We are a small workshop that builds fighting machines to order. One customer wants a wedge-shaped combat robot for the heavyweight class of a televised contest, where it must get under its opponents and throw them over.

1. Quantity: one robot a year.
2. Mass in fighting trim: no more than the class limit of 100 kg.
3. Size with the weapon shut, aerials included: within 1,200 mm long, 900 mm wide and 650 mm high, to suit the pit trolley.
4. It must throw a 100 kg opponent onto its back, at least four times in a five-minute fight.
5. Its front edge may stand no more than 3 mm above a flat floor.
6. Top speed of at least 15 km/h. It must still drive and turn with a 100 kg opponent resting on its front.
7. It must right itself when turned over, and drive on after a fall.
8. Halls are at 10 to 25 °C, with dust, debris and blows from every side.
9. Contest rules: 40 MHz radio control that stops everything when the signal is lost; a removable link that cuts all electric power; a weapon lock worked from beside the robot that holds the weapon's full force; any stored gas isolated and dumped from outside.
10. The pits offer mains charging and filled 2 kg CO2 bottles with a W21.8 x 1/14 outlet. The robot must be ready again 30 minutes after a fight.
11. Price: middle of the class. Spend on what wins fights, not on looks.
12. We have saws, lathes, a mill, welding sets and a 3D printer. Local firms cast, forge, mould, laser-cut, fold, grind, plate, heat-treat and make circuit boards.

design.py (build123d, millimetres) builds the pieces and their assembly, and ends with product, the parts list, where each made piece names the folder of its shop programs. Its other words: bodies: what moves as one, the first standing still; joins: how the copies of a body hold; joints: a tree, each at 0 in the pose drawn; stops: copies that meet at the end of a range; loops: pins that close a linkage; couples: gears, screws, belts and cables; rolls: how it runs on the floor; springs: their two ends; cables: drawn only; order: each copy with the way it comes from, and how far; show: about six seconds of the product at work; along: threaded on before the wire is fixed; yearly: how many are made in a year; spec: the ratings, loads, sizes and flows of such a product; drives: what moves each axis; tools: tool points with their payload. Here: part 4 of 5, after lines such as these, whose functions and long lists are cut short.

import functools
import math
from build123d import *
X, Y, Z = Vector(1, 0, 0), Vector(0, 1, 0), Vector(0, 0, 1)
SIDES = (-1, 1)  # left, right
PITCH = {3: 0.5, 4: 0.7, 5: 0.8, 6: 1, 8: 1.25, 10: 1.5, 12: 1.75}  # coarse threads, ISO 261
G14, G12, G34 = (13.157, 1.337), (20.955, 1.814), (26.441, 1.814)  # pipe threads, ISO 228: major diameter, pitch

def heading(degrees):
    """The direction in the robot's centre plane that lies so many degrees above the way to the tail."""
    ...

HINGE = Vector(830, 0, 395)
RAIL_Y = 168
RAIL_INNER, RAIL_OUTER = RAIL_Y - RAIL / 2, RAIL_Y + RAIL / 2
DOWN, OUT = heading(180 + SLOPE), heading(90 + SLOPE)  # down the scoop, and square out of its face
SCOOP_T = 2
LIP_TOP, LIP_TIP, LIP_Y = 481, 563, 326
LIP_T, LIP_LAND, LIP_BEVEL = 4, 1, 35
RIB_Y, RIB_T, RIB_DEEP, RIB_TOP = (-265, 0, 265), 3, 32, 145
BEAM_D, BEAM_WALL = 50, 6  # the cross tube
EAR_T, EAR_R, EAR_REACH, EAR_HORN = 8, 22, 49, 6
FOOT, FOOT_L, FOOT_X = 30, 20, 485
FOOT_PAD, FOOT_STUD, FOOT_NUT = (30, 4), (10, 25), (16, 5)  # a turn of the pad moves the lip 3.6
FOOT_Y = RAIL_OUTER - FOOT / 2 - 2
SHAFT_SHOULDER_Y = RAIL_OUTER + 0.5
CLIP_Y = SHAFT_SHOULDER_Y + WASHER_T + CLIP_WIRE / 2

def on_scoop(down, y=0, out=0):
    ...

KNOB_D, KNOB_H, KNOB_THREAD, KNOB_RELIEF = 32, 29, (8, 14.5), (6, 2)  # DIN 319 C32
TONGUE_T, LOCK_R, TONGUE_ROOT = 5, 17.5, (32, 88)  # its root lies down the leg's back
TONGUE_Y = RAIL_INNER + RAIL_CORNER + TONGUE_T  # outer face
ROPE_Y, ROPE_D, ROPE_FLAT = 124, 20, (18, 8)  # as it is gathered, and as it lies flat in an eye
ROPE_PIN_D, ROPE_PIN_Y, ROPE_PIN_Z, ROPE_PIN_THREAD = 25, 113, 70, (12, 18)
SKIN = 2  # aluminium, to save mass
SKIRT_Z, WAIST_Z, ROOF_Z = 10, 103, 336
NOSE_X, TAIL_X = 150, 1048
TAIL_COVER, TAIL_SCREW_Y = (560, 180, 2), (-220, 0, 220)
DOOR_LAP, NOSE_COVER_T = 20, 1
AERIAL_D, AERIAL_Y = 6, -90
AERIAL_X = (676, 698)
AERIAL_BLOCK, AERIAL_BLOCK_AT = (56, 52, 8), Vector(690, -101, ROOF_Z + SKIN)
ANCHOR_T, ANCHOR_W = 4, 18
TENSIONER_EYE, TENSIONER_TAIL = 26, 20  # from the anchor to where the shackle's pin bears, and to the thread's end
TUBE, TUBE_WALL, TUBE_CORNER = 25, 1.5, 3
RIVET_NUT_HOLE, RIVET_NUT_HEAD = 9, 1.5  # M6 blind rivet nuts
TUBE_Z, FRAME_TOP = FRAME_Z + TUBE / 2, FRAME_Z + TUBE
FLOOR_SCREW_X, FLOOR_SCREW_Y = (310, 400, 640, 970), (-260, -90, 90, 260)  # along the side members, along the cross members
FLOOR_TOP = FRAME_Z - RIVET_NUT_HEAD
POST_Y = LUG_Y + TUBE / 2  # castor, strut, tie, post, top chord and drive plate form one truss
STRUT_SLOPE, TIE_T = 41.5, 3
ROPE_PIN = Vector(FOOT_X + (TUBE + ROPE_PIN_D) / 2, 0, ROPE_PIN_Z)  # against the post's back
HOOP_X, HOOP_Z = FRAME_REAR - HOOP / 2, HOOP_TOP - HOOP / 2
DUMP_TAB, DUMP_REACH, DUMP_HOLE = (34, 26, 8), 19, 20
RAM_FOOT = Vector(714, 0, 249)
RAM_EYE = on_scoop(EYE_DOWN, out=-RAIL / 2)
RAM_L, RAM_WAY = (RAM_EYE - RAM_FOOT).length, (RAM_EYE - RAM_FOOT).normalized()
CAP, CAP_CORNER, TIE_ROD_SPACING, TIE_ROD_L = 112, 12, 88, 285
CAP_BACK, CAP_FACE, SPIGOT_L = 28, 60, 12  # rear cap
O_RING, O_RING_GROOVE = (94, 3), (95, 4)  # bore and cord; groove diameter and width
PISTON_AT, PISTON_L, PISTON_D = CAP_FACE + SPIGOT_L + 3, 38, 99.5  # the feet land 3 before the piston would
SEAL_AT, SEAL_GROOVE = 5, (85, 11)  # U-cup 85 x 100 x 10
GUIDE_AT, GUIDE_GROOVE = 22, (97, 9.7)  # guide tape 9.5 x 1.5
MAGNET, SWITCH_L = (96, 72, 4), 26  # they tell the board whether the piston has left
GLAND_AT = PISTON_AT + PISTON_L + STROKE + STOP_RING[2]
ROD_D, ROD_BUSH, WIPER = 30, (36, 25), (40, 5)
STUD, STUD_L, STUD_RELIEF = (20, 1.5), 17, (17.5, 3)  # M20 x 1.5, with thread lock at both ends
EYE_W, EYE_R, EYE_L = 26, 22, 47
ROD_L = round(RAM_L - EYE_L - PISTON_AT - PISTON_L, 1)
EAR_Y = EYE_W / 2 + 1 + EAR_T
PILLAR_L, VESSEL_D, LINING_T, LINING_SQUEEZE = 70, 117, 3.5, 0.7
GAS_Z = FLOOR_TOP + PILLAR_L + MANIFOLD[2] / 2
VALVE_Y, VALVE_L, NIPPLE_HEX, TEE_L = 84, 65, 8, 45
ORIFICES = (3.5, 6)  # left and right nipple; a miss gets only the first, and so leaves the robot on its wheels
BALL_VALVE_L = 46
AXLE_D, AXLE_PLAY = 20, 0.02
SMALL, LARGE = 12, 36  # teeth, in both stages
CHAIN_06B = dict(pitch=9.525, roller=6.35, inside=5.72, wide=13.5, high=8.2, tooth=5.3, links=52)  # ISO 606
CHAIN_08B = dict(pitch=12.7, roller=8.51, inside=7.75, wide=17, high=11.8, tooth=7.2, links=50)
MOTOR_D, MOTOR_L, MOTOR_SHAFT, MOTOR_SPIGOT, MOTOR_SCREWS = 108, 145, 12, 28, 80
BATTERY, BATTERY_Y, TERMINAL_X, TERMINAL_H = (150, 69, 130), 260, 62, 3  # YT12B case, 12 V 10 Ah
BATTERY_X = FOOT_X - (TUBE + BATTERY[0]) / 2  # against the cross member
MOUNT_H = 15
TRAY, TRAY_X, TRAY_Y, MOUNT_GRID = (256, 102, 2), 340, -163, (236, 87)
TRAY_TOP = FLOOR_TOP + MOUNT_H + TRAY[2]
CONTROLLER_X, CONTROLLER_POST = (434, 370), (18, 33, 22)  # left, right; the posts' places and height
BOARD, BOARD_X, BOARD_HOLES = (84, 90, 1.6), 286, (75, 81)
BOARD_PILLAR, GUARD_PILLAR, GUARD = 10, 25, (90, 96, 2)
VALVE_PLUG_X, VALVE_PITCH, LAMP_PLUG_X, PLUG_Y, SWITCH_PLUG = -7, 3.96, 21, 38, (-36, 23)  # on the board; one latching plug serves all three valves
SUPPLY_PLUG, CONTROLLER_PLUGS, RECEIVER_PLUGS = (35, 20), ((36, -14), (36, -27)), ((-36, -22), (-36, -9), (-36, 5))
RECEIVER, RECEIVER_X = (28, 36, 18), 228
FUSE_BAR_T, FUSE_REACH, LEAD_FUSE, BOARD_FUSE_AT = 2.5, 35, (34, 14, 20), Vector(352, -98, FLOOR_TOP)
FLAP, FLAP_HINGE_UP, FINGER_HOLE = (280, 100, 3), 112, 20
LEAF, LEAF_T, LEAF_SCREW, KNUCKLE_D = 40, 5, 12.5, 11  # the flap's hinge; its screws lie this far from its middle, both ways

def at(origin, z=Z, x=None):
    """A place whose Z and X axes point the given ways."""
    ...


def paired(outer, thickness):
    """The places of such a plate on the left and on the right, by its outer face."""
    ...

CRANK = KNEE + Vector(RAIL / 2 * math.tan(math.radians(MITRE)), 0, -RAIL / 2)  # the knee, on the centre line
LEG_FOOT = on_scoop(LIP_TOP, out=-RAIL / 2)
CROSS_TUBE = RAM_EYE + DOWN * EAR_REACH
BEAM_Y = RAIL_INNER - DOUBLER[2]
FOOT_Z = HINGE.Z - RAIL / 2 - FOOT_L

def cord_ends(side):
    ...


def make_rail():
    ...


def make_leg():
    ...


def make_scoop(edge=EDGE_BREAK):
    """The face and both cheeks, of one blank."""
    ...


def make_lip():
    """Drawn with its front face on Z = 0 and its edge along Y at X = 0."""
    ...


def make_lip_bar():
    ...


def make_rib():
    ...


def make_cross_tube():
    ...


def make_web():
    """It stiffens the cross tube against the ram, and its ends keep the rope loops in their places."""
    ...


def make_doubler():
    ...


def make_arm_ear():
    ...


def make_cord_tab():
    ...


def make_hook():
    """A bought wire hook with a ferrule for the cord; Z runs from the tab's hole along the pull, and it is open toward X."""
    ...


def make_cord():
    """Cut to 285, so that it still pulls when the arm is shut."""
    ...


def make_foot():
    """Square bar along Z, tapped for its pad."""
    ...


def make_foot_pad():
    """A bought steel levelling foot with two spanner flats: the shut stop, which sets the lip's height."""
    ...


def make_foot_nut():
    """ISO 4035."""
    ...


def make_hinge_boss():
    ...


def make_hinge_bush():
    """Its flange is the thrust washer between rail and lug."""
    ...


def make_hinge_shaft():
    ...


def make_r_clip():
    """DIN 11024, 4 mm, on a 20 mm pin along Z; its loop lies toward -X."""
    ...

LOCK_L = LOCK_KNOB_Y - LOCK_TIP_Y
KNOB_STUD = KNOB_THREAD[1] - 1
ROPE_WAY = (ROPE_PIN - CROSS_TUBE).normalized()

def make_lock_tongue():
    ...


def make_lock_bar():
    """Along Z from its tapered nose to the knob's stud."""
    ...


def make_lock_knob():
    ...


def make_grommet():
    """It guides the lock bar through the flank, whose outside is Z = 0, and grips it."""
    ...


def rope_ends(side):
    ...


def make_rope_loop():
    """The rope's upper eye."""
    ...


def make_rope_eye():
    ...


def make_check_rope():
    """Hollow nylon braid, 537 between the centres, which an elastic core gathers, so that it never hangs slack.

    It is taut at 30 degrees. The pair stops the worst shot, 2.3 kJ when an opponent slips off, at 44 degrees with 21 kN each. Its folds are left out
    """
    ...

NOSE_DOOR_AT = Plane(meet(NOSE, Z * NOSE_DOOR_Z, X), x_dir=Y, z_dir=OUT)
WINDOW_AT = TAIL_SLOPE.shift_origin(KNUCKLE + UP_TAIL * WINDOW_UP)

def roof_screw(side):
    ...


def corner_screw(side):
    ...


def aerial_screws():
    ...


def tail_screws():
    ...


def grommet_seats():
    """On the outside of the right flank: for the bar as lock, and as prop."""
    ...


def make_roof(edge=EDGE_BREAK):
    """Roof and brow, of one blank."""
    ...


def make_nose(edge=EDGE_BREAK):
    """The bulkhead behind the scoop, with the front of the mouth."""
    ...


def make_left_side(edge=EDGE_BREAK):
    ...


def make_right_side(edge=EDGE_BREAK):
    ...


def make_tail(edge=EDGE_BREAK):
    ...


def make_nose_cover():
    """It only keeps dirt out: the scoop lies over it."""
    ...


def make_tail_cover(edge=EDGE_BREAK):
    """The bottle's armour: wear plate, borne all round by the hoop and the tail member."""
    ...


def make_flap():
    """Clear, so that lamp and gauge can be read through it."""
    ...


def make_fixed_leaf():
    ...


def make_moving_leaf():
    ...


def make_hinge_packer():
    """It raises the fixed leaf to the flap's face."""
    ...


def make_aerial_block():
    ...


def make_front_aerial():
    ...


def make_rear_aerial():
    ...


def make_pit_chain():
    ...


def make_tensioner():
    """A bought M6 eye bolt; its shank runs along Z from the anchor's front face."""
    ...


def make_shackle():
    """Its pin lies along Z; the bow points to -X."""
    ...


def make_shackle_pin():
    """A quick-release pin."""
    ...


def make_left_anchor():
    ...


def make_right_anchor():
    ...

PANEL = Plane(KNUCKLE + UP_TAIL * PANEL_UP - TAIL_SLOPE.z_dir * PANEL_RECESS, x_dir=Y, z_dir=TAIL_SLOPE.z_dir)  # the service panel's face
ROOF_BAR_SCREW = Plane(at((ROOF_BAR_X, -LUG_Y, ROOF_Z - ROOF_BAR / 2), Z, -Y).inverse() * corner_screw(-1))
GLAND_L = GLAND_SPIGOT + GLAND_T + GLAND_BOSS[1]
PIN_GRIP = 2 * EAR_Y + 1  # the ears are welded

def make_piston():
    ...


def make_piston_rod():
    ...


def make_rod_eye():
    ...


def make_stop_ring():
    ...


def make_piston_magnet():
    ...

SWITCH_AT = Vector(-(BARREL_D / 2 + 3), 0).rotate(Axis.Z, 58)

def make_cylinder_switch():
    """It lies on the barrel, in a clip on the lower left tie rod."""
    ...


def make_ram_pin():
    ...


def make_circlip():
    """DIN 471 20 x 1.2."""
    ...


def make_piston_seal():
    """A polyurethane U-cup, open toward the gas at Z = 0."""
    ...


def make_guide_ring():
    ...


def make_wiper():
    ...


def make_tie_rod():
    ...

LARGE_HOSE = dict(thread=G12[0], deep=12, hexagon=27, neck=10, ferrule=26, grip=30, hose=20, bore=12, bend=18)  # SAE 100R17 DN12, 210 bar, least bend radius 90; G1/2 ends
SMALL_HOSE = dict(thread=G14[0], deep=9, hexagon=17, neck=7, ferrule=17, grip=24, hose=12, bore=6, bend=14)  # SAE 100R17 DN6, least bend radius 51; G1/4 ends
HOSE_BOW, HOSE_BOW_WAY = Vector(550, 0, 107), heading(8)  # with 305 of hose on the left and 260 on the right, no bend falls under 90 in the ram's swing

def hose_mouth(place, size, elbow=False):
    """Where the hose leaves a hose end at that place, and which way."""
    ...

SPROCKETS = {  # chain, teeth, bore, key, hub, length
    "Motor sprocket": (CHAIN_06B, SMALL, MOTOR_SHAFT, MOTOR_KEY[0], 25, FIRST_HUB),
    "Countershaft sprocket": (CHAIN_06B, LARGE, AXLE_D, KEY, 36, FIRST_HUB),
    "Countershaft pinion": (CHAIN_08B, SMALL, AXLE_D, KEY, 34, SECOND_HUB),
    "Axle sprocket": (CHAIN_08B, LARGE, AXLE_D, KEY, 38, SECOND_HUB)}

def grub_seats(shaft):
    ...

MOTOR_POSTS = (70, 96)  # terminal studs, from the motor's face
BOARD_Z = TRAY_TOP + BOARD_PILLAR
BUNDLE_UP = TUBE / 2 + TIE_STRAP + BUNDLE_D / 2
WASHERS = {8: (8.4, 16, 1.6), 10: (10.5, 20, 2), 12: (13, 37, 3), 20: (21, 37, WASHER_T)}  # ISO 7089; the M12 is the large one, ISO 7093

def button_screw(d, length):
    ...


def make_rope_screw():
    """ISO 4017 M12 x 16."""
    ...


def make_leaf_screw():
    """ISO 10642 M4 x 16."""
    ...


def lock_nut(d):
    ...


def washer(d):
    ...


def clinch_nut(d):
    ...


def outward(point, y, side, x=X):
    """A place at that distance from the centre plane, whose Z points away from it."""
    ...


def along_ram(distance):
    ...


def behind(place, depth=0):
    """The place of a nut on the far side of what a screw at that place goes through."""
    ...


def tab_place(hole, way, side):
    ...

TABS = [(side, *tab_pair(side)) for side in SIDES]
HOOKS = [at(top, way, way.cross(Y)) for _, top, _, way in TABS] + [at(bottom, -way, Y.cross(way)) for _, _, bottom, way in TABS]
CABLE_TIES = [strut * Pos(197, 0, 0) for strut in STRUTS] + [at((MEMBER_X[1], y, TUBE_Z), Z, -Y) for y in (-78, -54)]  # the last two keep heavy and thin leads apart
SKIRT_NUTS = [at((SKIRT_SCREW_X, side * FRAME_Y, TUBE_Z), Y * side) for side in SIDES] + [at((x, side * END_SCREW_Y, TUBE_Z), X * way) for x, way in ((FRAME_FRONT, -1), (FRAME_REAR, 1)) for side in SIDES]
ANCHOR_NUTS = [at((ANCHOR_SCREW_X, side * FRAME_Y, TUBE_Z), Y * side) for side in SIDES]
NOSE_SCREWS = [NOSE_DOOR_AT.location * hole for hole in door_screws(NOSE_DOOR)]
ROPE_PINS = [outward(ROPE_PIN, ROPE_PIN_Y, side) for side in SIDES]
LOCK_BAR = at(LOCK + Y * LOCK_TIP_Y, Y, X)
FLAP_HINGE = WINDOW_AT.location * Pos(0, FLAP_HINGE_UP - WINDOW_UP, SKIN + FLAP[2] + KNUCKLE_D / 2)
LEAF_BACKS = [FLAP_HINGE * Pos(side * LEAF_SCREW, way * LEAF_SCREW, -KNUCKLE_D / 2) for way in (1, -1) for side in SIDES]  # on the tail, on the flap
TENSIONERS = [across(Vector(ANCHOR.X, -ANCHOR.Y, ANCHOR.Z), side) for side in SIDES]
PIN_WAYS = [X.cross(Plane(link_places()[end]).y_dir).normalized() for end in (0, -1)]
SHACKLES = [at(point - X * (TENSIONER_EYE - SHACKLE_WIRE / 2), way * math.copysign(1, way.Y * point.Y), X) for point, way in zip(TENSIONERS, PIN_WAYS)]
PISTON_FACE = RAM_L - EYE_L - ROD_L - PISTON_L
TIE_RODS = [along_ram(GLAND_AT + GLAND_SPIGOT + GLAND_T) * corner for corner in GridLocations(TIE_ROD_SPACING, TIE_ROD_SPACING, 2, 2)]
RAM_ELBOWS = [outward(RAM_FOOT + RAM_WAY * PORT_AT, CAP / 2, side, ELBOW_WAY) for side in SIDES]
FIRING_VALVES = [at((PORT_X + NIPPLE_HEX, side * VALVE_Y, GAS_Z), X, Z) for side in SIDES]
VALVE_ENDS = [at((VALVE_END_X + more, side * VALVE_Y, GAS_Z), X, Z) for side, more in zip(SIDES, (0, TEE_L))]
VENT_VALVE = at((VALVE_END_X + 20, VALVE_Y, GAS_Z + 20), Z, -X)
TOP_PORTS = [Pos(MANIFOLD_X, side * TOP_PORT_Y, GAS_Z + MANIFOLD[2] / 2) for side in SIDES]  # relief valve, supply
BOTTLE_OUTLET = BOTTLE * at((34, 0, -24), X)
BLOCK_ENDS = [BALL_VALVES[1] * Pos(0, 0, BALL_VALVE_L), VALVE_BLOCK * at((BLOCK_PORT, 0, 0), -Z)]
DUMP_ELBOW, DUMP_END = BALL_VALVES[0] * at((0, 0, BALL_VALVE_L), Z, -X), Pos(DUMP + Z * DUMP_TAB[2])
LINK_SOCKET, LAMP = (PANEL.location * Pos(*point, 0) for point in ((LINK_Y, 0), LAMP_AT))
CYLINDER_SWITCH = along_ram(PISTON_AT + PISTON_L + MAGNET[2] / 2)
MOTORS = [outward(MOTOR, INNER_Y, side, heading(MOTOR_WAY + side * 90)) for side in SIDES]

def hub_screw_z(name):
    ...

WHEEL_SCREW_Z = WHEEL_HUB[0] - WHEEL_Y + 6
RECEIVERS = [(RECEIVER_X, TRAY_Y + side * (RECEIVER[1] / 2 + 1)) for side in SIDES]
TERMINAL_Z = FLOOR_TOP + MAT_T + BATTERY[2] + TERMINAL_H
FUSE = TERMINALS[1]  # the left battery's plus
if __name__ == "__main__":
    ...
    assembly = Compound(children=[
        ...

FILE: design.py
        along_ram(GLAND_AT + GLAND_L - WIPER[1]) * make_wiper(),  # Wiper-1
        *[place * Pos(0, 0, 16) * make_tie_rod() for place in TIE_RODS],  # Tie rod
        *[place * washer(10) for place in TIE_RODS],  # Tie rod washer
        *[place * Pos(0, 0, WASHERS[10][2]) * lock_nut(10) for place in TIE_RODS],  # Tie rod nut
        along_ram(PISTON_FACE) * make_piston(),  # Piston-1
        along_ram(PISTON_FACE + SEAL_AT + 0.5) * make_piston_seal(),  # Piston seal-1
        along_ram(PISTON_FACE + GUIDE_AT + 0.1) * make_guide_ring(),  # Guide ring-1
        along_ram(PISTON_FACE + PISTON_L) * make_stop_ring(),  # Stop ring-1
        along_ram(PISTON_FACE + PISTON_L) * make_piston_magnet(),  # Piston magnet-1
        CYLINDER_SWITCH * make_cylinder_switch(),  # Cylinder switch-1
        along_ram(PISTON_FACE + PISTON_L + ROD_L / 2) * make_piston_rod(),  # Piston rod-1
        along_ram(RAM_L) * make_rod_eye(),  # Rod eye-1
        *[at(pin - Y * EAR_Y, Y) * make_ram_pin() for pin in (RAM_FOOT, RAM_EYE)],  # Ram pin
        *[at(pin + Y * (PIN_GRIP - EAR_Y + 0.05), Y) * make_circlip() for pin in (RAM_FOOT, RAM_EYE)],  # Circlip

        make_roof(),  # Roof-1
        make_nose(),  # Nose-1
        make_left_side(),  # Left side-1
        make_right_side(),  # Right side-1
        make_tail(),  # Tail-1
        *[behind(place) * clinch_nut(6) for place in NOSE_SCREWS],  # Clinch nut
        NOSE_DOOR_AT.offset(SKIN).location * make_nose_cover(),  # Nose cover-1
        at((TAIL_X + SKIN, 0, (TUBE_Z + HOOP_Z) / 2), X, Y) * make_tail_cover(),  # Tail cover-1
        *[place * Pos(0, 0, SKIN + NOSE_COVER_T) * button_screw(6, 10) for place in NOSE_SCREWS],  # Cover screw
        *[place * Pos(0, 0, RIVET_NUT_HEAD + SKIN + TAIL_COVER[2]) * button_screw(6, 20) for place in tail_screws()],  # Tail screw
        *[place * make_grommet() for place in grommet_seats()],  # Grommet
        *[place * Pos(0, 0, RIVET_NUT_HEAD + SKIN) * button_screw(6, 20) for place in SKIRT_NUTS],  # Skirt screw
        *[roof_screw(side) * Pos(0, 0, SKIN) * button_screw(6, 10) for side in SIDES],  # Roof screw
        *[corner_screw(side) * Pos(0, 0, SKIN) * button_screw(5, 12) for side in SIDES],  # Corner screw
        WINDOW_AT.offset(SKIN).location * make_flap(),  # Flap-1
        FLAP_HINGE * make_fixed_leaf(),  # Fixed leaf-1
        FLAP_HINGE * make_moving_leaf(),  # Moving leaf-1
        FLAP_HINGE * Pos(0, LEAF_SCREW, -KNUCKLE_D / 2 - FLAP[2]) * make_hinge_packer(),  # Hinge packer-1
        *[place * Pos(0, 0, LEAF_T + 0.18) * make_leaf_screw() for place in LEAF_BACKS],  # Leaf screw
        *[behind(place, FLAP[2] + tail) * lock_nut(4) for place, tail in zip(LEAF_BACKS, (SKIN, SKIN, 0, 0))],  # Leaf nut
        Pos(AERIAL_BLOCK_AT) * make_aerial_block(),  # Aerial block-1
        *[place * Pos(0, 0, AERIAL_BLOCK[2]) * button_screw(4, 16) for place in aerial_screws()],  # Aerial screw
        *[behind(place, SKIN) * lock_nut(4) for place in aerial_screws()],  # Aerial nut

        Pos(AERIAL_X[0], AERIAL_Y, ROOF_Z + SKIN) * make_front_aerial(),  # Front aerial-1
        Pos(AERIAL_X[1], AERIAL_Y, ROOF_Z + SKIN) * make_rear_aerial(),  # Rear aerial-1

        *[Pos(CRANK + Y * side * RAIL_Y) * make_rail() for side in SIDES],  # Rail
        *[at(LEG_FOOT + Y * side * RAIL_Y, OUT, -DOWN) * make_leg() for side in SIDES],  # Leg
        at(CROSS_TUBE, Y) * make_cross_tube(),  # Cross tube-1
        at(CROSS_TUBE - OUT * BEAM_D / 2, DOWN, Y) * make_web(),  # Web-1
        *[outward(CROSS_TUBE, BEAM_Y, side, DOWN) * make_doubler() for side in SIDES],  # Doubler
        *[place * make_lock_tongue() for place in paired(TONGUE_Y, TONGUE_T)],  # Lock tongue
        *[at(RAM_EYE + Y * y, Y, DOWN) * make_arm_ear() for y in (-EAR_Y, EAR_Y - EAR_T)],  # Arm ear
        *[tab_place(hole, way, side) * make_cord_tab() for side, hole, _, way in TABS],  # Arm tab
        make_scoop(),  # Scoop-1
        at(on_scoop(LIP_TIP, out=SCOOP_T), -OUT, -DOWN) * make_lip(),  # Lip-1
        at(on_scoop(LIP_TOP + TUBE / 2, TUBE - LIP_Y, SCOOP_T - LIP_T - TUBE / 2), OUT, Y) * make_lip_bar(),  # Lip bar-1
        *[at(on_scoop(LIP_TOP, y - RIB_T / 2), Y, -DOWN) * make_rib() for y in RIB_Y],  # Rib
        *[Pos(FOOT_X, side * FOOT_Y, FOOT_Z) * make_foot() for side in SIDES],  # Foot
        *[Pos(FOOT_X, side * FOOT_Y, ROOF_Z + SKIN) * make_foot_pad() for side in SIDES],  # Foot pad
        *[Pos(FOOT_X, side * FOOT_Y, FOOT_Z - FOOT_NUT[1]) * make_foot_nut() for side in SIDES],  # Foot nut
        *[outward(HINGE, RAIL_INNER, side) * make_hinge_boss() for side in SIDES],  # Hinge boss
        *[outward(HINGE, RAIL_INNER, side) * make_hinge_bush() for side in SIDES],  # Hinge bush
        at(HINGE, Y, X) * make_hinge_shaft(),  # Hinge shaft-1
        *[outward(HINGE, SHAFT_SHOULDER_Y, side) * washer(20) for side in SIDES],  # Hinge washer
        *[at(HINGE + Y * side * CLIP_Y, Y, -X) * make_r_clip() for side in SIDES],  # R-clip
        *[place * make_hook() for place in HOOKS],  # Cord hook
        *[at(top, bottom - top) * make_cord() for top, bottom in map(cord_ends, SIDES)],  # Return cord
        *[at(CROSS_TUBE + Y * side * ROPE_Y, Y, ROPE_WAY) * make_rope_loop() for side in SIDES],  # Rope loop
        *[at(top, ROPE_WAY) * make_check_rope() for top, _ in map(rope_ends, SIDES)],  # Check rope
        *[at(ROPE_PIN + Y * side * ROPE_Y, Y, -ROPE_WAY) * make_rope_eye() for side in SIDES],  # Rope eye
        *[behind(place) * washer(12) for place in ROPE_PINS],  # Rope washer
        *[behind(place, WASHERS[12][2]) * make_rope_screw() for place in ROPE_PINS],  # Rope screw
        LOCK_BAR * make_lock_bar(),  # Lock bar-1
        LOCK_BAR * Pos(0, 0, LOCK_L) * make_lock_knob(),  # Lock knob-1

        make_left_anchor(),  # Left anchor-1
        make_right_anchor(),  # Right anchor-1
        *[place * Pos(0, 0, RIVET_NUT_HEAD + SKIN + ANCHOR_T) * button_screw(6, 25) for place in ANCHOR_NUTS],  # Anchor screw
        make_pit_chain(),  # Pit chain-1
        *[place * make_shackle() for place in SHACKLES],  # Shackle
        *[place * make_shackle_pin() for place in SHACKLES],  # Shackle pin
        *[at(point, X, X.cross(way)) * make_tensioner() for point, way in zip(TENSIONERS, PIN_WAYS)],  # Tensioner
        *[at(point + X * ANCHOR_T, X) * lock_nut(6) for point in TENSIONERS],  # Tensioner nut
    ])


# ================================================================ cables and hoses
RED_CABLE, BLACK_CABLE, WHITE_CABLE = "#b0201c plastic", "black plastic", "white plastic"
POST_Z, PLUG_Z = TRAY_TOP + CONTROLLER_POST[2], BOARD_Z + BOARD[2] + 7


def cable(d, finish, *points, start=None, end=None, on=None):
    """A cable through these points, each on the frame or on its body in on. Start and end are the ways in which it leaves and arrives, and an Axis is a point with its way."""
    given = {k: p.direction for k, p in enumerate(points) if isinstance(p, Axis)}
    points = [p.position if isinstance(p, Axis) else Vector(p) for p in points]
    legs = [(b - a).normalized() for a, b in zip(points, points[1:])]
    ways = [start or legs[0], *(given.get(k, a + b) for k, (a, b) in enumerate(zip(legs, legs[1:]), 1)), end or legs[-1]]
    return {"d": d, "finish": finish, "through": [[body, xyz(p), xyz(way.normalized())] for body, p, way in zip(on or ["frame"] * len(points), points, ways)]}


def xyz(vector):
    return [round(c, 3) for c in vector]


def hose(size, start, *points, end, last="frame"):
    return cable(size["hose"], "black rubber", start[0], *points, end[0], start=start[1], end=-end[1], on=["frame"] * (len(points) + 1) + [last])


def ram_hose(valve, elbow):
    """It hangs free in one bow between its two ends."""
    bow = Axis(HOSE_BOW + Y * valve.position.Y, HOSE_BOW_WAY)
    return hose(LARGE_HOSE, hose_mouth(valve, LARGE_HOSE), bow, end=hose_mouth(elbow, LARGE_HOSE, elbow=True), last="barrel")


def in_mouth(place, size, elbow=False):
    """A point in the bore of a hose end."""
    point, way = hose_mouth(place, size, elbow)
    return xyz(point - way * 5)


def battery_post(side, end):
    """The inner side of a battery's front (-1) or rear (1) terminal."""
    return Vector(BATTERY_X + end * TERMINAL_X, side * (BATTERY_Y - 5), TERMINAL_Z + 3)


def controller_post(k, end, side):
    """On the left (0) or right (1) controller: the front (plus) or rear post, on the motor's (-1) or the battery's side (1)."""
    return Vector(CONTROLLER_X[k] + end * CONTROLLER_POST[0], TRAY_Y + side * CONTROLLER_POST[1], POST_Z)


def plug(x, y):
    return Vector(BOARD_X + x, TRAY_Y + y, PLUG_Z)


def on_place(place, *point):
    return Plane(place).from_local_coords(point)


def tied(k, aside, up, way):
    """A point in the ring of the left strut's (0), the right strut's (1) or one of the cross member's (2, 3) cable ties."""
    return Axis(on_place(CABLE_TIES[k], aside, 0, BUNDLE_UP + up), way)


def crossing(aside, up, sides=(0, 1)):
    """Over the manifold from strut to strut."""
    return [tied(k, aside, up, Y * (sides[1] - sides[0])) for k in sides]


def motor_lead(k, end):
    post, stud = controller_post(k, end, -1), on_place(MOTORS[k], 0, MOTOR_D / 2 + 13, MOTOR_POSTS[end > 0])
    if k == 0:
        between = [(post.X, -204, 215)]
    else:
        between = [(321 + 5 * end, -202, 142), *crossing(3.6 * end, -5), Axis((352, 194 - 5 * end, 207), heading(STRUT_SLOPE)), (440, 194 - 5 * end, 276 + 5 * end)]
    return cable(7, RED_CABLE if end < 0 else BLACK_CABLE, post, *between, stud + Vector(-50, 0, 22), stud, start=Z, end=heading(-50))


def board_lead(place, *points, end, d=4):
    start = plug(*place)
    return cable(d, BLACK_CABLE, start, Axis(start + (Y + Z) * 15, Y), *points, start=Z, end=end)


def valve_lead(k, *points, end):
    return board_lead((VALVE_PLUG_X + 2 * VALVE_PITCH * (k - 1), PLUG_Y), *points, COIL_PLUGS[k], end=end)


def servo_lead(*points):
    """Three cores side by side along Y, from one upright plug to another."""
    return [cable(1.2, finish, *[Axis(p.position + Y * y, p.direction) if isinstance(p, Axis) else p + Y * y for p in points], start=Z, end=-Z)
            for y, finish in ((-2.5, BLACK_CABLE), (0, RED_CABLE), (2.5, WHITE_CABLE))]


def receiver_lead(place):
    start, end = plug(*place), Vector(RECEIVER_X + 9, TRAY_Y + place[1], TRAY_TOP + 13)
    return servo_lead(start, Axis(start + (Z - X) * (start.X - end.X) / 2, -X), end)


def controller_lead(k):
    """It climbs between the guard and the nearer controller."""
    start, end = plug(*CONTROLLER_PLUGS[k]), Vector(CONTROLLER_X[k] - 23, TRAY_Y - 20, TRAY_TOP + 36)
    riser = Axis(start + Vector(14, 0, 18 + 4 * (1 - k)), Z)
    over = [Axis(riser.position + (X + Z) * 12, X), Axis(end + Vector(-12, 0, 15), X)] if k == 0 else [Axis(((riser.position.X + end.X) / 2, (start.Y + end.Y) / 2, end.Z + 8), end - start - Z * (end.Z - start.Z))]
    return servo_lead(start, Axis(start + (X + Z) * 7, X), riser, *over, end)


def fuse_end(end):
    return BOARD_FUSE_AT + Vector(end * LEAD_FUSE[0] / 2, 0, LEAD_FUSE[2] / 2)


def board_supply():
    """From the left controller's posts, under the heavy leads to the board's terminal; the plus goes through its fuse first."""
    plus, minus = (controller_post(0, end, 1) + Vector(0, 4.5, -11) for end in SIDES)
    terminal = [plug(SUPPLY_PLUG[0] + 4, SUPPLY_PLUG[1] + 2.5 * end) for end in SIDES]
    run = [Axis((x, minus.Y + 15, minus.Z), -X) for x in (minus.X - 13, terminal[1].X + 25)]
    return [cable(2.5, RED_CABLE, plus, Axis((404, -104, 36), -X + Y * 0.5 - Z * 0.4), fuse_end(1), start=Y, end=-X),
            cable(2.5, RED_CABLE, fuse_end(-1), Axis((324, -103, 35), Z - Y * 0.6), Axis((339, -122, 56), -Y + X * 0.2), Axis(terminal[0] + (X + Y) * 14, -Y), terminal[0], start=-X, end=-X),
            cable(2.5, BLACK_CABLE, minus, *run, Axis(terminal[1] + (X + Y) * 10, -Y), terminal[1], start=Y, end=-X)]


def switch_lead():
    """From the barrel round the ram's foot, where it has a slack loop, and forward to the board."""
    start, end = on_place(CYLINDER_SWITCH, SWITCH_AT.X, SWITCH_AT.Y, -SWITCH_L / 2), plug(*SWITCH_PLUG)
    points = [(634, -61, 240), Axis((690, -62, 228), X), Axis((714, -66, 190), -Z), (712, -72, 110), (680, -62, 62), (600, -55, 55), tied(3, 3, 0, -X), (400, -61, 56), (320, -68, 48), (272, -80, 52), Axis((end.X + 8, -116, end.Z + 9), -Y)]
    return cable(3, BLACK_CABLE, start, *points, Axis(end + Vector(6, 9, 11), -X - Y), end, start=-RAM_WAY, end=-Z, on=["barrel"] * 3 + ["frame"] * len(points))


def aerial_lead(k):
    """Round the castor's seat, up the left strut and over the top chord."""
    x, y = RECEIVERS[k]
    start, run = Vector(x - RECEIVER[0] / 2, y + 14 * k, TRAY_TOP + 4), -171 + 2.5 * k
    low = [Axis(start + Vector(-6, -6, 0), -Y), Axis((211, -POST_Y, start.Z), -Y), Axis((211, -161, 39), -Y + Z * 0.3), (213, run, 54)] if k else [(205, -179, 44)]
    return cable(1.5, WHITE_CABLE, start, *low, (230, run, 82 + 4 * k), (440, run, 266 + 4 * k), (500, run, 301 + 3 * k), (560, run, 324 + 3 * k), (600, -150 + 4 * k, 330), (AERIAL_X[k] - 16, AERIAL_Y - 8, 326), (AERIAL_X[k], AERIAL_Y, ROOF_Z + SKIN), start=-X, end=Z)


LINK_POLES = [on_place(LINK_SOCKET, side * 12, 0, -40) for side in SIDES]
FUSE_POLE = on_place(FUSE, 0, FUSE_REACH + 6.5, 25)
COIL_PLUGS = [on_place(valve, 48, 0, VALVE_L / 2 - 34) for valve in FIRING_VALVES] + [on_place(VENT_VALVE, -26, 0, 63)]

# Supply rails
#   24 V, 150 A: two 12 V 10 Ah batteries in series > 150 A fuse on the plus terminal > link > both speed controllers; 16 and 10 mm2.
#                Neither pole is tied to the frame. The heavy leads end in ring lugs under rubber boots
#   24 V, 7.5 A: behind a blade fuse, 1.5 mm2: the weapon board. Nothing but the 150 A fuse is fed from ahead of the link.
#   24 V, 5 A:   behind the board's own fuse, for the three valve coils (0.75 A each) and the power lamp.
#   5 V, 0.5 A:  the board's regulator, for its processor, both receivers and the cylinder switch.
# Loads and inputs
#   Left and right motor, 750 W, 39 A rated, 120 A peak: speed controllers 1 and 2, two 10 mm2 leads each. They brake by shorting.
#   Firing valves and vent valve: a transistor each on the board, two-core 0.75 mm2 into one six-way JST VH plug, which fits no other socket.
#   A shot opens the left valve. The right one follows only if the cylinder switch (three-core 0.25 mm2) still finds the piston at home after 50 ms,
#   which means an opponent on the lip; both shut 60 ms after the piston has left, and the ram is vented. Self-righting opens both at once.
#   Power lamp: the board's 24 V, two-core 0.25 mm2. Drive receiver (speed, steering) and weapon receiver (throw, self-right): three-core leads to the board.
#   Speed controllers: three-core leads from the board's mixer, which stops them, shuts the firing valves and vents the ram when the signal is lost.
CABLES = [
    cable(9, RED_CABLE, battery_post(-1, -1), *crossing(-4.6, 3), battery_post(1, -1), start=Y + Z * 0.3, end=Y - Z * 0.3),
    cable(9, RED_CABLE, FUSE_POLE, Axis((462, -182, 140), -Z), Axis((448, -117, 74), Y - Z * 0.4), tied(2, 0, 5, X), (600, -76, 60), (800, -90, 64), (876, -100, 132), LINK_POLES[0], start=Y, end=PANEL.z_dir),
    cable(9, RED_CABLE, LINK_POLES[1], (876, -86, 132), (800, -78, 54), (600, -74, 49), tied(2, 0, -4.5, -X), Axis((456, -82, 51), -X), controller_post(0, -1, 1) + Y * 4, start=-PANEL.z_dir, end=-Y),
    cable(7, RED_CABLE, controller_post(0, -1, 1) + Vector(-3, 3, 0), Axis((CONTROLLER_X[1] + 14, TRAY_Y + CONTROLLER_POST[1] + 16, POST_Z), -X), controller_post(1, -1, 1) + Vector(3, 3, 0), start=Y - X, end=-X - Y),
    cable(9, BLACK_CABLE, battery_post(1, 1), Axis((418, 216, 190), -X + Z * 0.6), Axis((366, 210, 217), -X - Y * 0.2), *crossing(4.6, 3, (1, 0)), Axis((354, -196, 174), X - Z * 1.2), (386, -167, 112), controller_post(1, 1, 1), start=-Y + Z * 0.3, end=-Z),
    cable(7, BLACK_CABLE, controller_post(1, 1, 1) + X * 4, Axis((CONTROLLER_X[0] - 14, TRAY_Y + CONTROLLER_POST[1], POST_Z + 13), X), controller_post(0, 1, 1) - X * 4, start=X + Z, end=X - Z),
    *[motor_lead(k, end) for k in (0, 1) for end in SIDES],
    *board_supply(),
    *[core for k in (0, 1) for core in controller_lead(k)],
    *[core for place in RECEIVER_PLUGS for core in receiver_lead(place)],
    valve_lead(0, Axis((262, -90, 92), Z), (262, -86, 132), Axis((290, -84, 152), X), end=X),
    valve_lead(1, (266, -74, 76), (258, -56, 128), (266, 0, 150), (272, 60, 152), Axis((297, 84, 152), X), end=X),
    valve_lead(2, (282, -40, 70), (262, 20, 84), (259, 52, 120), (290, 61, 140), (375, 61, 170), (413, 72, 208), end=-Z),
    board_lead((LAMP_PLUG_X, PLUG_Y), (326, -76, 64), (400, -60, 62), tied(3, -2, 3, X), (600, -50, 54), (800, -48, 55), (872, -30, 146), on_place(LAMP, 0, 0, -24), end=PANEL.z_dir, d=3),
    switch_lead(),
    *map(aerial_lead, (0, 1)),
    # the hoses stand among the cables
    hose(SMALL_HOSE, hose_mouth(BOTTLE_OUTLET, SMALL_HOSE), end=hose_mouth(BLOCK_ENDS[0], SMALL_HOSE)),
    hose(SMALL_HOSE, hose_mouth(BLOCK_ENDS[1], SMALL_HOSE), Axis((850, 48, 163), -X), (420, 46, 162), end=hose_mouth(TOP_PORTS[1], SMALL_HOSE, elbow=True)),
    hose(SMALL_HOSE, hose_mouth(DUMP_ELBOW, SMALL_HOSE, elbow=True), end=hose_mouth(DUMP_END, SMALL_HOSE)),
    *map(ram_hose, VALVE_ENDS, RAM_ELBOWS),
]


# ================================================================ product
RED, YELLOW = "#d0301e paint", "#f5b01a paint"
MILD, STRUCTURAL, SHEET, ALLOY = "mild steel S235", "structural steel S355", "aluminium 5052-H32", "aluminium 6061-T6"


def made(material, finish, *names, folder=None, **more):
    return {name: {"folder": folder or name.lower().replace(" ", "_"), "material": material, "finish": finish, **more} for name in names}


def standard(size, *names):
    return {name: {"bought": size} for name in names}


def bought(names, what, material, finish, grams, *threads, **more):
    return {name: {"bought": what, "material": material, "finish": finish, "grams": grams, **({"threads": list(threads)} if threads else {}), **more} for name in names.split(", ")}


def socket(size, start, way, deep, male=False):
    d, pitch = size if isinstance(size, tuple) else (size, PITCH[size])
    return {"male": male, "d": d, "pitch": pitch, "from": xyz(Vector(start)), "to": xyz(Vector(start) + way * deep)}


def stud(size, deep, start=(0, 0, 0), way=-Z):
    return socket(size, start, way, deep, male=True)


def hub_thread(bore, z, hub):
    return socket(6, (0, hub / 2, z), -Y, (hub - bore) / 2)


def of(name, *numbers):
    return [f"{name}-{n}" for n in numbers]


def every(name, count, first=1):
    return of(name, *range(first, first + count))


def joined(kind, first, *others):
    return [[first, other, kind] for other in others]


def put(copies, way=Z, travel=60):
    return {"put": [copies] if isinstance(copies, str) else copies, "from": xyz(way.normalized()), "travel": travel}


def put_along(copies, *moves):
    return {"put": [copies] if isinstance(copies, str) else copies, "path": [xyz(move) for move in moves]}


def put_each(copies, places, travel=40, back=False):
    return [put(copy, Plane(place).z_dir * (-1 if back else 1), travel) for copy, place in zip(copies, places)]


def group(name, first, *steps):
    return {"group": name, "steps": [{"put": [first] if isinstance(first, str) else first}, *steps]}


def hinge(name, moves, point, axis=Y, on="frame", **more):
    return {"name": name, "type": "hinge", "on": on, "moves": moves, "at": xyz(point), "axis": xyz(axis), **more}


BEARING_UNIT = "flange bearing unit KFL004, 20 mm, sealed, with grub screws"
AXLE_UNIT = "cast-iron flange bearing unit SBLF204, 20 mm, sealed, with grub screws, 6.6 kN static"
ROPE_UNIT = "elastic check rope: hollow nylon braid on a shock cord core, 45 kN, with two sewn eyes"
MOTOR_UNIT = "permanent-magnet DC motor 24 V 750 W 3300 rpm, with suppression capacitors"
WHEEL_UNIT = "wheel 250 x 50, solid rubber 65 Shore A on an aluminium centre, bore 20 with keyway"
CASTOR_UNIT = "heavy-duty ball castor 30, solid steel cup 45, steel ball, 350 kg rolling"
HINGE_UNIT = "torque hinge 40 x 40, 1.2 N m"
BALL_VALVE_UNIT, CLAMP_UNIT = "high-pressure ball valve G1/4, 100 bar", "hinged pipe clamp 113-118 with rubber lining, M8"
LINK_UNIT = "removable link: two-pole panel socket 175 A and bridged plug with sprung contacts"
LAMP_UNIT = "panel indicator lamp 12 mm, LED, 24 V DC, green"
BOTTLE_THREAD, LAMP_THREAD = (21.8, 1.814), (12, 1)
SPROCKET_METALS = {SMALL: ("steel", "blackened steel"), LARGE: ("aluminium 7075-T6", "aluminium")}

PIECES = {
    **made(STRUCTURAL, YELLOW, "Left member", "Right member", "End member", "Cross member", "Rear member", "Tail member", "Post", "Foot rest", "Strut", "Tie", "Top chord", "Drive plate", "Hinge lug", "Service panel"),
    **made(STRUCTURAL, YELLOW, "Cradle tube", "Cradle ear", "Lock plate", "Hoop rail", "Hoop post", "Hoop brace", "Bottle stop", "Landing block", "Castor seat"),
    **made(STRUCTURAL, YELLOW, "Rope pin", threads=[socket(ROPE_PIN_THREAD[0], (0, 0, 0), Z, ROPE_PIN_THREAD[1])]),
    **made(MILD, YELLOW, "Dump tab", threads=[socket(G14, Z * DUMP_TAB[2], -Z, DUMP_TAB[2])]),
    **made(MILD, YELLOW, "Saddle"),
    **made(MILD, YELLOW, "Bearing plate", "Left stay", "Right stay", "Left anchor", "Right anchor"),
    **made(MILD, YELLOW, "Roof bar", threads=[socket(5, ROOF_BAR_SCREW.origin, -ROOF_BAR_SCREW.z_dir, 12)]),
    **made(STRUCTURAL, YELLOW, "Frame tab", folder="cord_tab"), **made(STRUCTURAL, RED, "Arm tab", folder="cord_tab"),
    **made("aluminium 7075-T6", "aluminium", "Floor"),
    **made(SHEET, "aluminium", "Battery strap", "Battery stop", "Tray", "Hinge packer"),
    **made(SHEET, YELLOW, "Roof", "Nose", "Left side", "Right side", "Tail", "Nose cover"),
    **made(STRUCTURAL, RED, "Rail", "Leg", "Cross tube", "Web", "Doubler", "Arm ear", "Lock tongue", "Scoop", "Lip bar", "Rib", "Hinge boss"),
    **made(STRUCTURAL, RED, "Foot", threads=[socket(FOOT_STUD[0], (0, 0, 0), Z, FOOT_L)]),
    **made("wear steel 450 HB", RED, "Lip"), **made("wear steel 450 HB", YELLOW, "Tail cover"),
    **made("phosphor bronze", "bronze", "Hinge bush", "Rod bush"),
    **made("alloy steel 42CrMo4", "zinc steel", "Hinge shaft", "Ram pin"),
    **made("alloy steel 42CrMo4", "zinc steel", "Lock bar", threads=[stud(KNOB_THREAD[0], KNOB_STUD - KNOB_RELIEF[1], Z * (LOCK_L + KNOB_STUD))]),
    **made("alloy steel 42CrMo4", "steel", "Axle"), **made("steel C45", "steel", "Countershaft"),
    **made("aluminium 7075-T6", "aluminium", "Rear cap", threads=[socket(10, corner.position + Z * CAP_FACE, -Z, CAP_FACE - CAP_BACK) for corner in GridLocations(TIE_ROD_SPACING, TIE_ROD_SPACING, 2, 2)]),
    **made("aluminium 7075-T6", "aluminium", "Front cap"),
    **made("aluminium 7075-T6", "aluminium", "Piston", threads=[socket(STUD, (0, 0, PISTON_L), -Z, STUD_L + 3)]),
    **made(ALLOY, "black anodised aluminium", "Barrel"),
    **made("alloy steel 42CrMo4", "chrome", "Piston rod", threads=[stud(STUD, STUD_L - STUD_RELIEF[1], Z * side * (ROD_L / 2 + STUD_L), -Z * side) for side in SIDES]),
    **made("steel C45", "zinc steel", "Rod eye", threads=[socket(STUD, (0, 0, -EYE_L), Z, STUD_L + 3)]),
    **made(ALLOY, "aluminium", "Manifold", "Valve block"),
    **made("acetal (POM)", "#f0c878 plastic", "Aerial block"),
    **made("PC", "clear", "Flap", "Board guard"),
    **made("rubber NBR", "black rubber", "Battery pad", "Battery mat", "Stop ring", "Stop pad"),
    **made("FR4", "green", "Weapon board"),

    # screws without a lock nut go in with medium thread lock, and pipe threads with anaerobic sealant
    **standard("ISO7380 M3x6", "Board screw"),
    **standard("ISO7380 M4x6", "Mount screw", "Tray screw"),
    **standard("ISO7380 M4x8", "Controller screw"),
    **standard("ISO7380 M4x12", "Socket screw"),
    **standard("ISO7380 M4x16", "Aerial screw"),
    **standard("ISO10642 M4x16", "Leaf screw"),
    **standard("ISO7380 M5x12", "Corner screw"),
    **standard("ISO7380 M6x10", "Cover screw", "Roof screw", "Block screw", "Strap screw", "Terminal screw"),
    **standard("ISO7380 M6x12", "Pillar screw"),
    **standard("ISO7380 M6x20", "Floor screw", "Skirt screw", "Tail screw", "Saddle screw"),
    **standard("ISO7380 M6x25", "Anchor screw"),
    **standard("ISO7380 M8x12", "Clamp screw"),
    **standard("ISO4762 M8x16", "Motor screw, thread lock"),
    **standard("ISO4762 M8x25", "Bearing screw"),
    **standard("ISO4762 M8x30", "Axle bearing screw"),
    **standard("ISO4017 M12x16", "Rope screw"),
    **standard("ISO4035 M10", "Foot nut"),
    **standard("ISO4026 M4x4", "Grub screw"),
    **standard("ISO4026 M6x8", "Hub screw"),
    **standard("ISO10511 M4", "Socket nut", "Leaf nut", "Aerial nut"),
    **standard("ISO7040 M6", "Tensioner nut"),
    **standard("ISO7040 M8", "Bearing nut"),
    **standard("ISO7040 M10", "Tie rod nut"),
    **standard("ISO7089 M8", "Drive washer"),
    **standard("ISO7089 M10", "Tie rod washer"),
    **standard("ISO7089 M20", "Hinge washer"),
    **standard("CLINCH M4", "Controller nut"),
    **standard("CLINCH M6", "Clinch nut", "Stay nut", "Strap nut"),
    **standard(f"ROD M10x{TIE_ROD_L}", "Tie rod"),  # grade 8.8: each takes 14 kN at the relief pressure, and yields at 37
    **standard(f"ORING {O_RING[0]}x{O_RING[1]}", "O-ring"),

    **bought("Rivet nut", "blind rivet nut M6, flat head, sheet 0.5-3, steel", "steel", "zinc steel", 4, socket(6, (0, 0, -7.5), -Z, 6.5)),
    **bought("R-clip", "R-clip DIN 11024, 4 mm", "spring steel", "zinc steel", 19, flexible=True),
    **bought("Circlip", "circlip DIN 471 20 x 1.2", "spring steel", "blackened steel", 1.3, flexible=True),
    **bought("Motor key", "parallel key DIN 6885 A 4 x 4 x 16", "steel", "steel", 2),
    **bought("Sprocket key", "parallel key DIN 6885 A 6 x 6 x 20", "steel", "steel", 5),
    **bought("Wheel key", "parallel key DIN 6885 A 6 x 6 x 40", "steel", "steel", 11),
    **bought("Castor housing", CASTOR_UNIT, "steel", "zinc steel", 240),
    **bought("Castor ball", CASTOR_UNIT, "bearing steel", "chrome", 110),
    **bought("Bearing housing", BEARING_UNIT, "zinc", "zinc", 120),
    **bought("Bearing ring", BEARING_UNIT, "steel", "steel", 45, *[socket(4, seat.position, -Plane(seat).z_dir, 4) for seat in grub_seats("counter")]),
    **bought("Axle bearing housing", AXLE_UNIT, "cast iron", "dark grey paint", 275),
    **bought("Axle bearing ring", AXLE_UNIT, "steel", "steel", 55, *[socket(4, seat.position, -Plane(seat).z_dir, 4) for seat in grub_seats("axle")]),
    **bought("Motor", MOTOR_UNIT, "steel", "black paint", 3660, *[socket(8, (side * MOTOR_SCREWS / 2, 0, 0), Z, 14) for side in SIDES]),
    **bought("Motor shaft", MOTOR_UNIT, "steel", "steel", 140),
    **{name: bought(name, f"sprocket {'06B' if chain is CHAIN_06B else '08B'}-1, {teeth} teeth, bore {bore} with keyway", *SPROCKET_METALS[teeth], grams, hub_thread(bore, hub_screw_z(name), hub))[name]
       for (name, (chain, teeth, bore, _, hub, _)), grams in zip(SPROCKETS.items(), (73, 113, 162, 218))},
    **bought("First chain", f"roller chain 06B-1, {CHAIN_06B['links']} pitches", "steel", "steel", 205),
    **bought("Second chain", f"roller chain 08B-1, {CHAIN_08B['links']} pitches", "steel", "steel", 440),
    **bought("Wheel centre", WHEEL_UNIT, "aluminium", "aluminium", 950, hub_thread(AXLE_D, WHEEL_SCREW_Z, 42)),
    **bought("Tyre", WHEEL_UNIT, "rubber", "black rubber", 1000),

    **bought("Piston seal", "piston U-cup 85 x 100 x 10, polyurethane", "TPU", "#2a62b8 plastic", 18),
    **bought("Guide ring", "guide tape 9.5 x 1.5, bronze-filled PTFE", "PTFE", "brown plastic", 10, flexible=True),
    **bought("Wiper", "wiper seal 30 x 40 x 5/8, polyurethane", "TPU", "#2a62b8 plastic", 3),
    **bought("Eye bearing", "spherical plain bearing GEM 20 ES, 20 x 35 x 24, 146 kN static", "steel", "steel", 73),
    **bought("Piston magnet", "rubber-bonded magnet ring 96 x 72 x 4", "rubber", "black rubber", 45),
    **bought("Cylinder switch", "electronic cylinder switch, NPN, 5 to 30 V, in a tie-rod clip", "PA6", "black plastic", 15),
    **bought("Manifold pillar", "hexagon standoff M6 x 70, male and female, steel", "steel", "zinc steel", 45, stud(6, 10), socket(6, (0, 0, PILLAR_L), -Z, 18)),
    **bought("Gallery plug", "screw plug DIN 908 G1/2 with sealing ring", "steel", "zinc steel", 42, stud(G12, 12)),
    **bought("Relief valve", "relief valve G1/4, set to 69 bar", "brass", "brass", 85, stud(G14, 9)),
    **{name: bought(name, f"restrictor nipple G1/2, orifice {orifice}, 315 bar", "steel", "zinc steel", 88, stud(G12, 12), stud(G12, 12, Z * NIPPLE_HEX, Z))[name] for name, orifice in zip(("Nipple", "Second nipple"), ORIFICES)},
    **bought("Firing valve", "2/2 solenoid valve G1/2, normally shut, 100 bar, 24 V 18 W", "brass", "brass", 750, socket(G12, (0, 0, 0), Z, 13), socket(G12, Z * VALVE_L, -Z, 13)),
    **bought("Vent valve", "2/2 solenoid valve G1/4, normally open, 100 bar, 24 V 18 W", "brass", "brass", 380, stud(G14, 9)),
    **bought("Tee", "run tee G1/2 with G1/4 branch, 315 bar", "steel", "zinc steel", 170, stud(G12, 12), socket(G12, Z * TEE_L, -Z, 13), socket(G14, (20, 0, 20), -X, 10)),
    **bought("Ram hose end", "swaged hose end DN12, G1/2 swivel", "steel", "zinc steel", 105, stud(G12, 12)),
    **bought("Ram hose elbow", "swaged hose elbow DN12, G1/2 swivel", "steel", "zinc steel", 130, stud(G12, 12)),
    **bought("Supply hose end", "swaged hose end DN6, G1/4 swivel", "steel", "zinc steel", 40, stud(G14, 9)),
    **bought("Supply elbow", "swaged hose elbow DN6, G1/4 swivel", "steel", "zinc steel", 50, stud(G14, 9)),
    **bought("Bottle union", "swaged hose end DN6, W21.8 x 1/14 nut", "brass", "brass", 95, socket(BOTTLE_THREAD, (0, 0, -12), Z, 12)),
    **bought("Buffer", "certified aluminium gas cylinder, 3 litres, 212 bar test, G3/4 adapter", "aluminium", "aluminium", 2350, stud(G34, 14)),
    **bought("Bottle", "CO2 bottle with valve, burst disc and anti-syphon tube, filled with 2 kg", "aluminium", "grey paint", 4700, stud(BOTTLE_THREAD, 14, (34, 0, -24), -X)),
    **bought("Vessel clamp", CLAMP_UNIT, "steel", "zinc steel", 125, socket(8, (0, 0, FLOOR_TOP - GAS_Z), Z, 16)),
    **bought("Clamp lining", CLAMP_UNIT, "rubber EPDM", "black rubber", 25),
    **bought("Gauge", "pressure gauge 40 mm, 0-100 bar, G1/4 back entry", "brass", "black paint", 70, stud(G14, 9)),
    **bought("Ball valve", BALL_VALVE_UNIT, "brass", "nickel", 105, stud(G14, 9), socket(G14, Z * BALL_VALVE_L, -Z, 10)),
    **bought("Bottle strap", "bottle strap of 25 mm polyester webbing, 8 kN, with steel end plates and an over-centre buckle", "fabric", "black fabric", 90, flexible=True),
    **bought("Saddle lining", "self-adhesive rubber strip 25 x 3", "rubber EPDM", "black rubber", 9, flexible=True),
    **bought("Valve handle", BALL_VALVE_UNIT, "aluminium", "red paint", 15),

    **bought("Battery", "sealed lead-acid battery YT12B, 12 V 10 Ah, 210 A", "ABS", "dark grey plastic", 3700, *[socket(6, (side * TERMINAL_X, 0, BATTERY[2] + TERMINAL_H), -Z, 12) for side in SIDES]),
    **bought("Rubber mount", "rubber buffer 15 x 15, M4 tapped at both ends", "rubber", "black rubber", 7, socket(4, (0, 0, 0), Z, 5), socket(4, Z * MOUNT_H, -Z, 5)),
    **bought("Speed controller", "reversing speed controller 24 V 120 A with fan", "aluminium", "black plastic", 190),
    **bought("Receiver", "40 MHz radio receiver, 5 V, with failsafe", "ABS", "black plastic", 20),
    **bought("Board pillar", "hexagon standoff M3 x 10, tapped through, brass", "brass", "nickel", 1.7, socket(3, (0, 0, 0), Z, BOARD_PILLAR)),
    **bought("Guard pillar", "hexagon standoff M3 x 25, male and female, brass", "brass", "nickel", 5, stud(3, 6), socket(3, Z * GUARD_PILLAR, -Z, 9)),
    **bought("Fuse", "terminal fuse MRBF 150 A 58 V on its bar", "copper", "black plastic", 70),
    **bought("Lead fuse", "blade fuse 7.5 A 32 V in an in-line holder", "PA6", "black plastic", 12),
    **bought("Link socket", LINK_UNIT, "PC", "red plastic", 90),
    **bought("Link", LINK_UNIT, "PC", "red plastic", 95),
    **bought("Power lamp", LAMP_UNIT, "brass", "green plastic", 12, stud(LAMP_THREAD, 22)),
    **bought("Lamp nut", LAMP_UNIT, "brass", "nickel", 1.7, socket(LAMP_THREAD, (0, 0, 0), Z, 2.5)),
    **bought("Front aerial, Rear aerial", "nylon aerial tube 6 x 1.5", "PA6", "#c8281e plastic", 7, flexible=True),
    **bought("Cable tie", "two cable ties 4.8 x 200", "PA6", "black plastic", 2, flexible=True),
    **bought("Fixed leaf", HINGE_UNIT, "zinc", "black paint", 38),
    **bought("Moving leaf", HINGE_UNIT, "zinc", "black paint", 27),

    **bought("Foot pad", "steel levelling foot 30, M10 x 25", "steel", "blackened steel", 36, stud(FOOT_STUD[0], FOOT_STUD[1], Z * (FOOT_PAD[1] + FOOT_STUD[1]))),
    **bought("Rope loop", ROPE_UNIT, "fabric", "black fabric", 35, flexible=True),
    **bought("Check rope", ROPE_UNIT, "rubber", "black fabric", 75),
    **bought("Rope eye", ROPE_UNIT, "fabric", "black fabric", 20, flexible=True),
    **bought("Rope washer", "large washer ISO 7093 M12", "steel", "zinc steel", 22),
    **bought("Lock knob", "ball knob DIN 319 C32, M8", "bakelite", "red plastic", 22, socket(KNOB_THREAD[0], (0, 0, 0), Z, KNOB_THREAD[1])),

    **bought("Grommet", "rubber grommet for a 20 mm hole, 20 x 15, 2 mm panel", "rubber", "black rubber", 2, flexible=True),
    **bought("Cord hook", "shock cord hook 3.5 mm with crimp ferrule", "spring steel", "zinc steel", 15),
    **bought("Return cord", "elastic shock cord 8 mm", "rubber", "black rubber", 18),
    **bought("Pit chain", "link chain DIN5685-A 6 x 24", "steel", "#7a3a2a paint", 880),
    **bought("Shackle", "D-shackle 5 mm", "steel", "zinc steel", 11),
    **bought("Shackle pin", "detent pin 5 x 20", "steel", "zinc steel", 5),
    **bought("Tensioner", "eye bolt M6 x 30", "steel", "blackened steel", 14, stud(6, TENSIONER_TAIL + 8, Z * TENSIONER_TAIL)),
}

SIDE_NAMES = {1: "left", 2: "right"}  # copy 1 is on the left
BODIES = {  # hinge shaft, ram pins and cord hooks are free to turn, but go with the body that carries them
    "frame": ["Left member-1"],
    "arm": [*every("Rail", 2), *every("Leg", 2), "Cross tube-1", "Web-1", *every("Doubler", 2), *every("Arm ear", 2), *every("Arm tab", 2), *every("Lock tongue", 2), "Scoop-1", "Lip-1", "Lip bar-1", *every("Rib", 3),
            *every("Foot", 2), *every("Foot pad", 2), *every("Foot nut", 2), *every("Hinge boss", 2), *every("Hinge bush", 2), *every("Cord hook", 2), *every("Rope loop", 2), "Ram pin-2", "Circlip-2"],
    "barrel": ["Rear cap-1", "Eye bearing-1", "O-ring-1", "Barrel-1", "Cylinder switch-1", "Front cap-1", "Rod bush-1", "Wiper-1", *every("Tie rod", 4), *every("Tie rod washer", 4), *every("Tie rod nut", 4), *every("Ram hose elbow", 2)],
    "rod": ["Piston-1", "Piston seal-1", "Guide ring-1", "Stop ring-1", "Piston magnet-1", "Piston rod-1", "Rod eye-1", "Eye bearing-2"],
    "flap": ["Flap-1", "Moving leaf-1", *of("Leaf screw", 3, 4), *of("Leaf nut", 3, 4)],
    "dump handle": ["Valve handle-1"],
    "isolating handle": ["Valve handle-2"],
    "link": ["Link-1"],
    "lock bar": ["Lock bar-1", "Lock knob-1"],
    "pit chain": ["Pit chain-1", *every("Shackle", 2)],
}
for n, name in SIDE_NAMES.items():
    BODIES |= {
        f"{name} wheel": [f"Axle-{n}", f"Axle sprocket-{n}", f"Wheel centre-{n}", f"Tyre-{n}", f"Wheel key-{n}", f"Sprocket key-{n + 4}", *of("Hub screw", n + 6, n + 8), *every("Axle bearing ring", 2, 2 * n - 1), *every("Grub screw", 4, 4 * n - 3)],
        f"{name} countershaft": [f"Countershaft-{n}", f"Countershaft sprocket-{n}", f"Countershaft pinion-{n}", *of("Sprocket key", n, n + 2), *of("Hub screw", n + 2, n + 4), *every("Bearing ring", 2, 2 * n - 1), *every("Grub screw", 4, 4 * n + 5)],
        f"{name} rotor": [f"Motor shaft-{n}", f"Motor key-{n}", f"Motor sprocket-{n}", f"Hub screw-{n}"],
        f"{name} castor": [f"Castor ball-{n}"],
        f"{name} shackle pin": [f"Shackle pin-{n}"],
    }

SIDE_MEMBERS, SIDE_PANELS, STAYS = ([f"{side} {what}-1" for side in ("Left", "Right")] for what in ("member", "side", "stay"))
CROSSING_MEMBERS = [f"{place} member-1" for place in ("End", "Cross", "Rear", "Tail")]
RIVET_NUT_MEMBERS = [member for member in SIDE_MEMBERS for _ in FLOOR_SCREW_X] + [member for member in CROSSING_MEMBERS for _ in FLOOR_SCREW_Y]
RIVET_NUT_MEMBERS += SIDE_MEMBERS + of("End member", 1, 1) + of("Tail member", 1, 1) + SIDE_MEMBERS + of("Tail member", 1, 1, 1) + of("Hoop rail", 1, 1, 1) + 2 * CROSSING_MEMBERS[2:]
JOINS = [
    *joined("weld", "Lip-1", "Scoop-1", "Lip bar-1"), *joined("weld", "Scoop-1", *every("Rib", 3)), *joined("weld", "Lip bar-1", *every("Rib", 3)),
    *joined("weld", "Cross tube-1", *every("Arm ear", 2), "Web-1", *every("Doubler", 2)), *joined("weld", "Rear member-1", "Dump tab-1"), *joined("weld", "Cradle tube-1", *every("Cradle ear", 2)),
    *joined("weld", "Roof-1", "Nose-1", "Tail-1", *SIDE_PANELS), *joined("weld", "Nose-1", *SIDE_PANELS), *joined("weld", "Tail-1", *SIDE_PANELS),
    *[[nut, member, "crimp"] for nut, member in zip(every("Rivet nut", len(RIVET_NUT_MEMBERS)), RIVET_NUT_MEMBERS)],
    *joined("press", "Nose-1", *every("Clinch nut", 6)), *joined("press", "Tray-1", *every("Controller nut", 4)),
    *joined("press", "Aerial block-1", "Front aerial-1", "Rear aerial-1"),
    *joined("press", "Rear cap-1", "Eye bearing-1"), *joined("press", "Rod eye-1", "Eye bearing-2"), *joined("press", "Front cap-1", "Rod bush-1", "Wiper-1"),
    *joined("glue", "Piston-1", "Stop ring-1", "Piston magnet-1"), *joined("clamp", "Tie rod-1", "Cylinder switch-1"), *joined("snap", "Right side-1", *every("Grommet", 2)),
    *joined("glue", "Tray-1", *every("Receiver", 2)), *joined("glue", "Floor-1", "Lead fuse-1"),  # on self-adhesive foam tape
    *[[tie, tube, "tie"] for tie, tube in zip(every("Cable tie", 4), every("Strut", 2) + of("Cross member", 1, 1))],
    *joined("clamp", "Buffer-1", *of("Clamp lining", 1, 2)), *joined("tie", "Bottle-1", *every("Bottle strap", 2)), *joined("linked", "Cross tube-1", *every("Rope loop", 2)),
    *joined("linked", "Pit chain-1", *every("Shackle", 2)),
    *[[hook, tab, "linked"] for hook, tab in zip(every("Cord hook", 4), every("Arm tab", 2) + every("Frame tab", 2))],
    *joined("press", "Rear cap-1", "O-ring-1"), *joined("press", "Piston-1", "Piston seal-1"),  # both are only stretched into their grooves
]
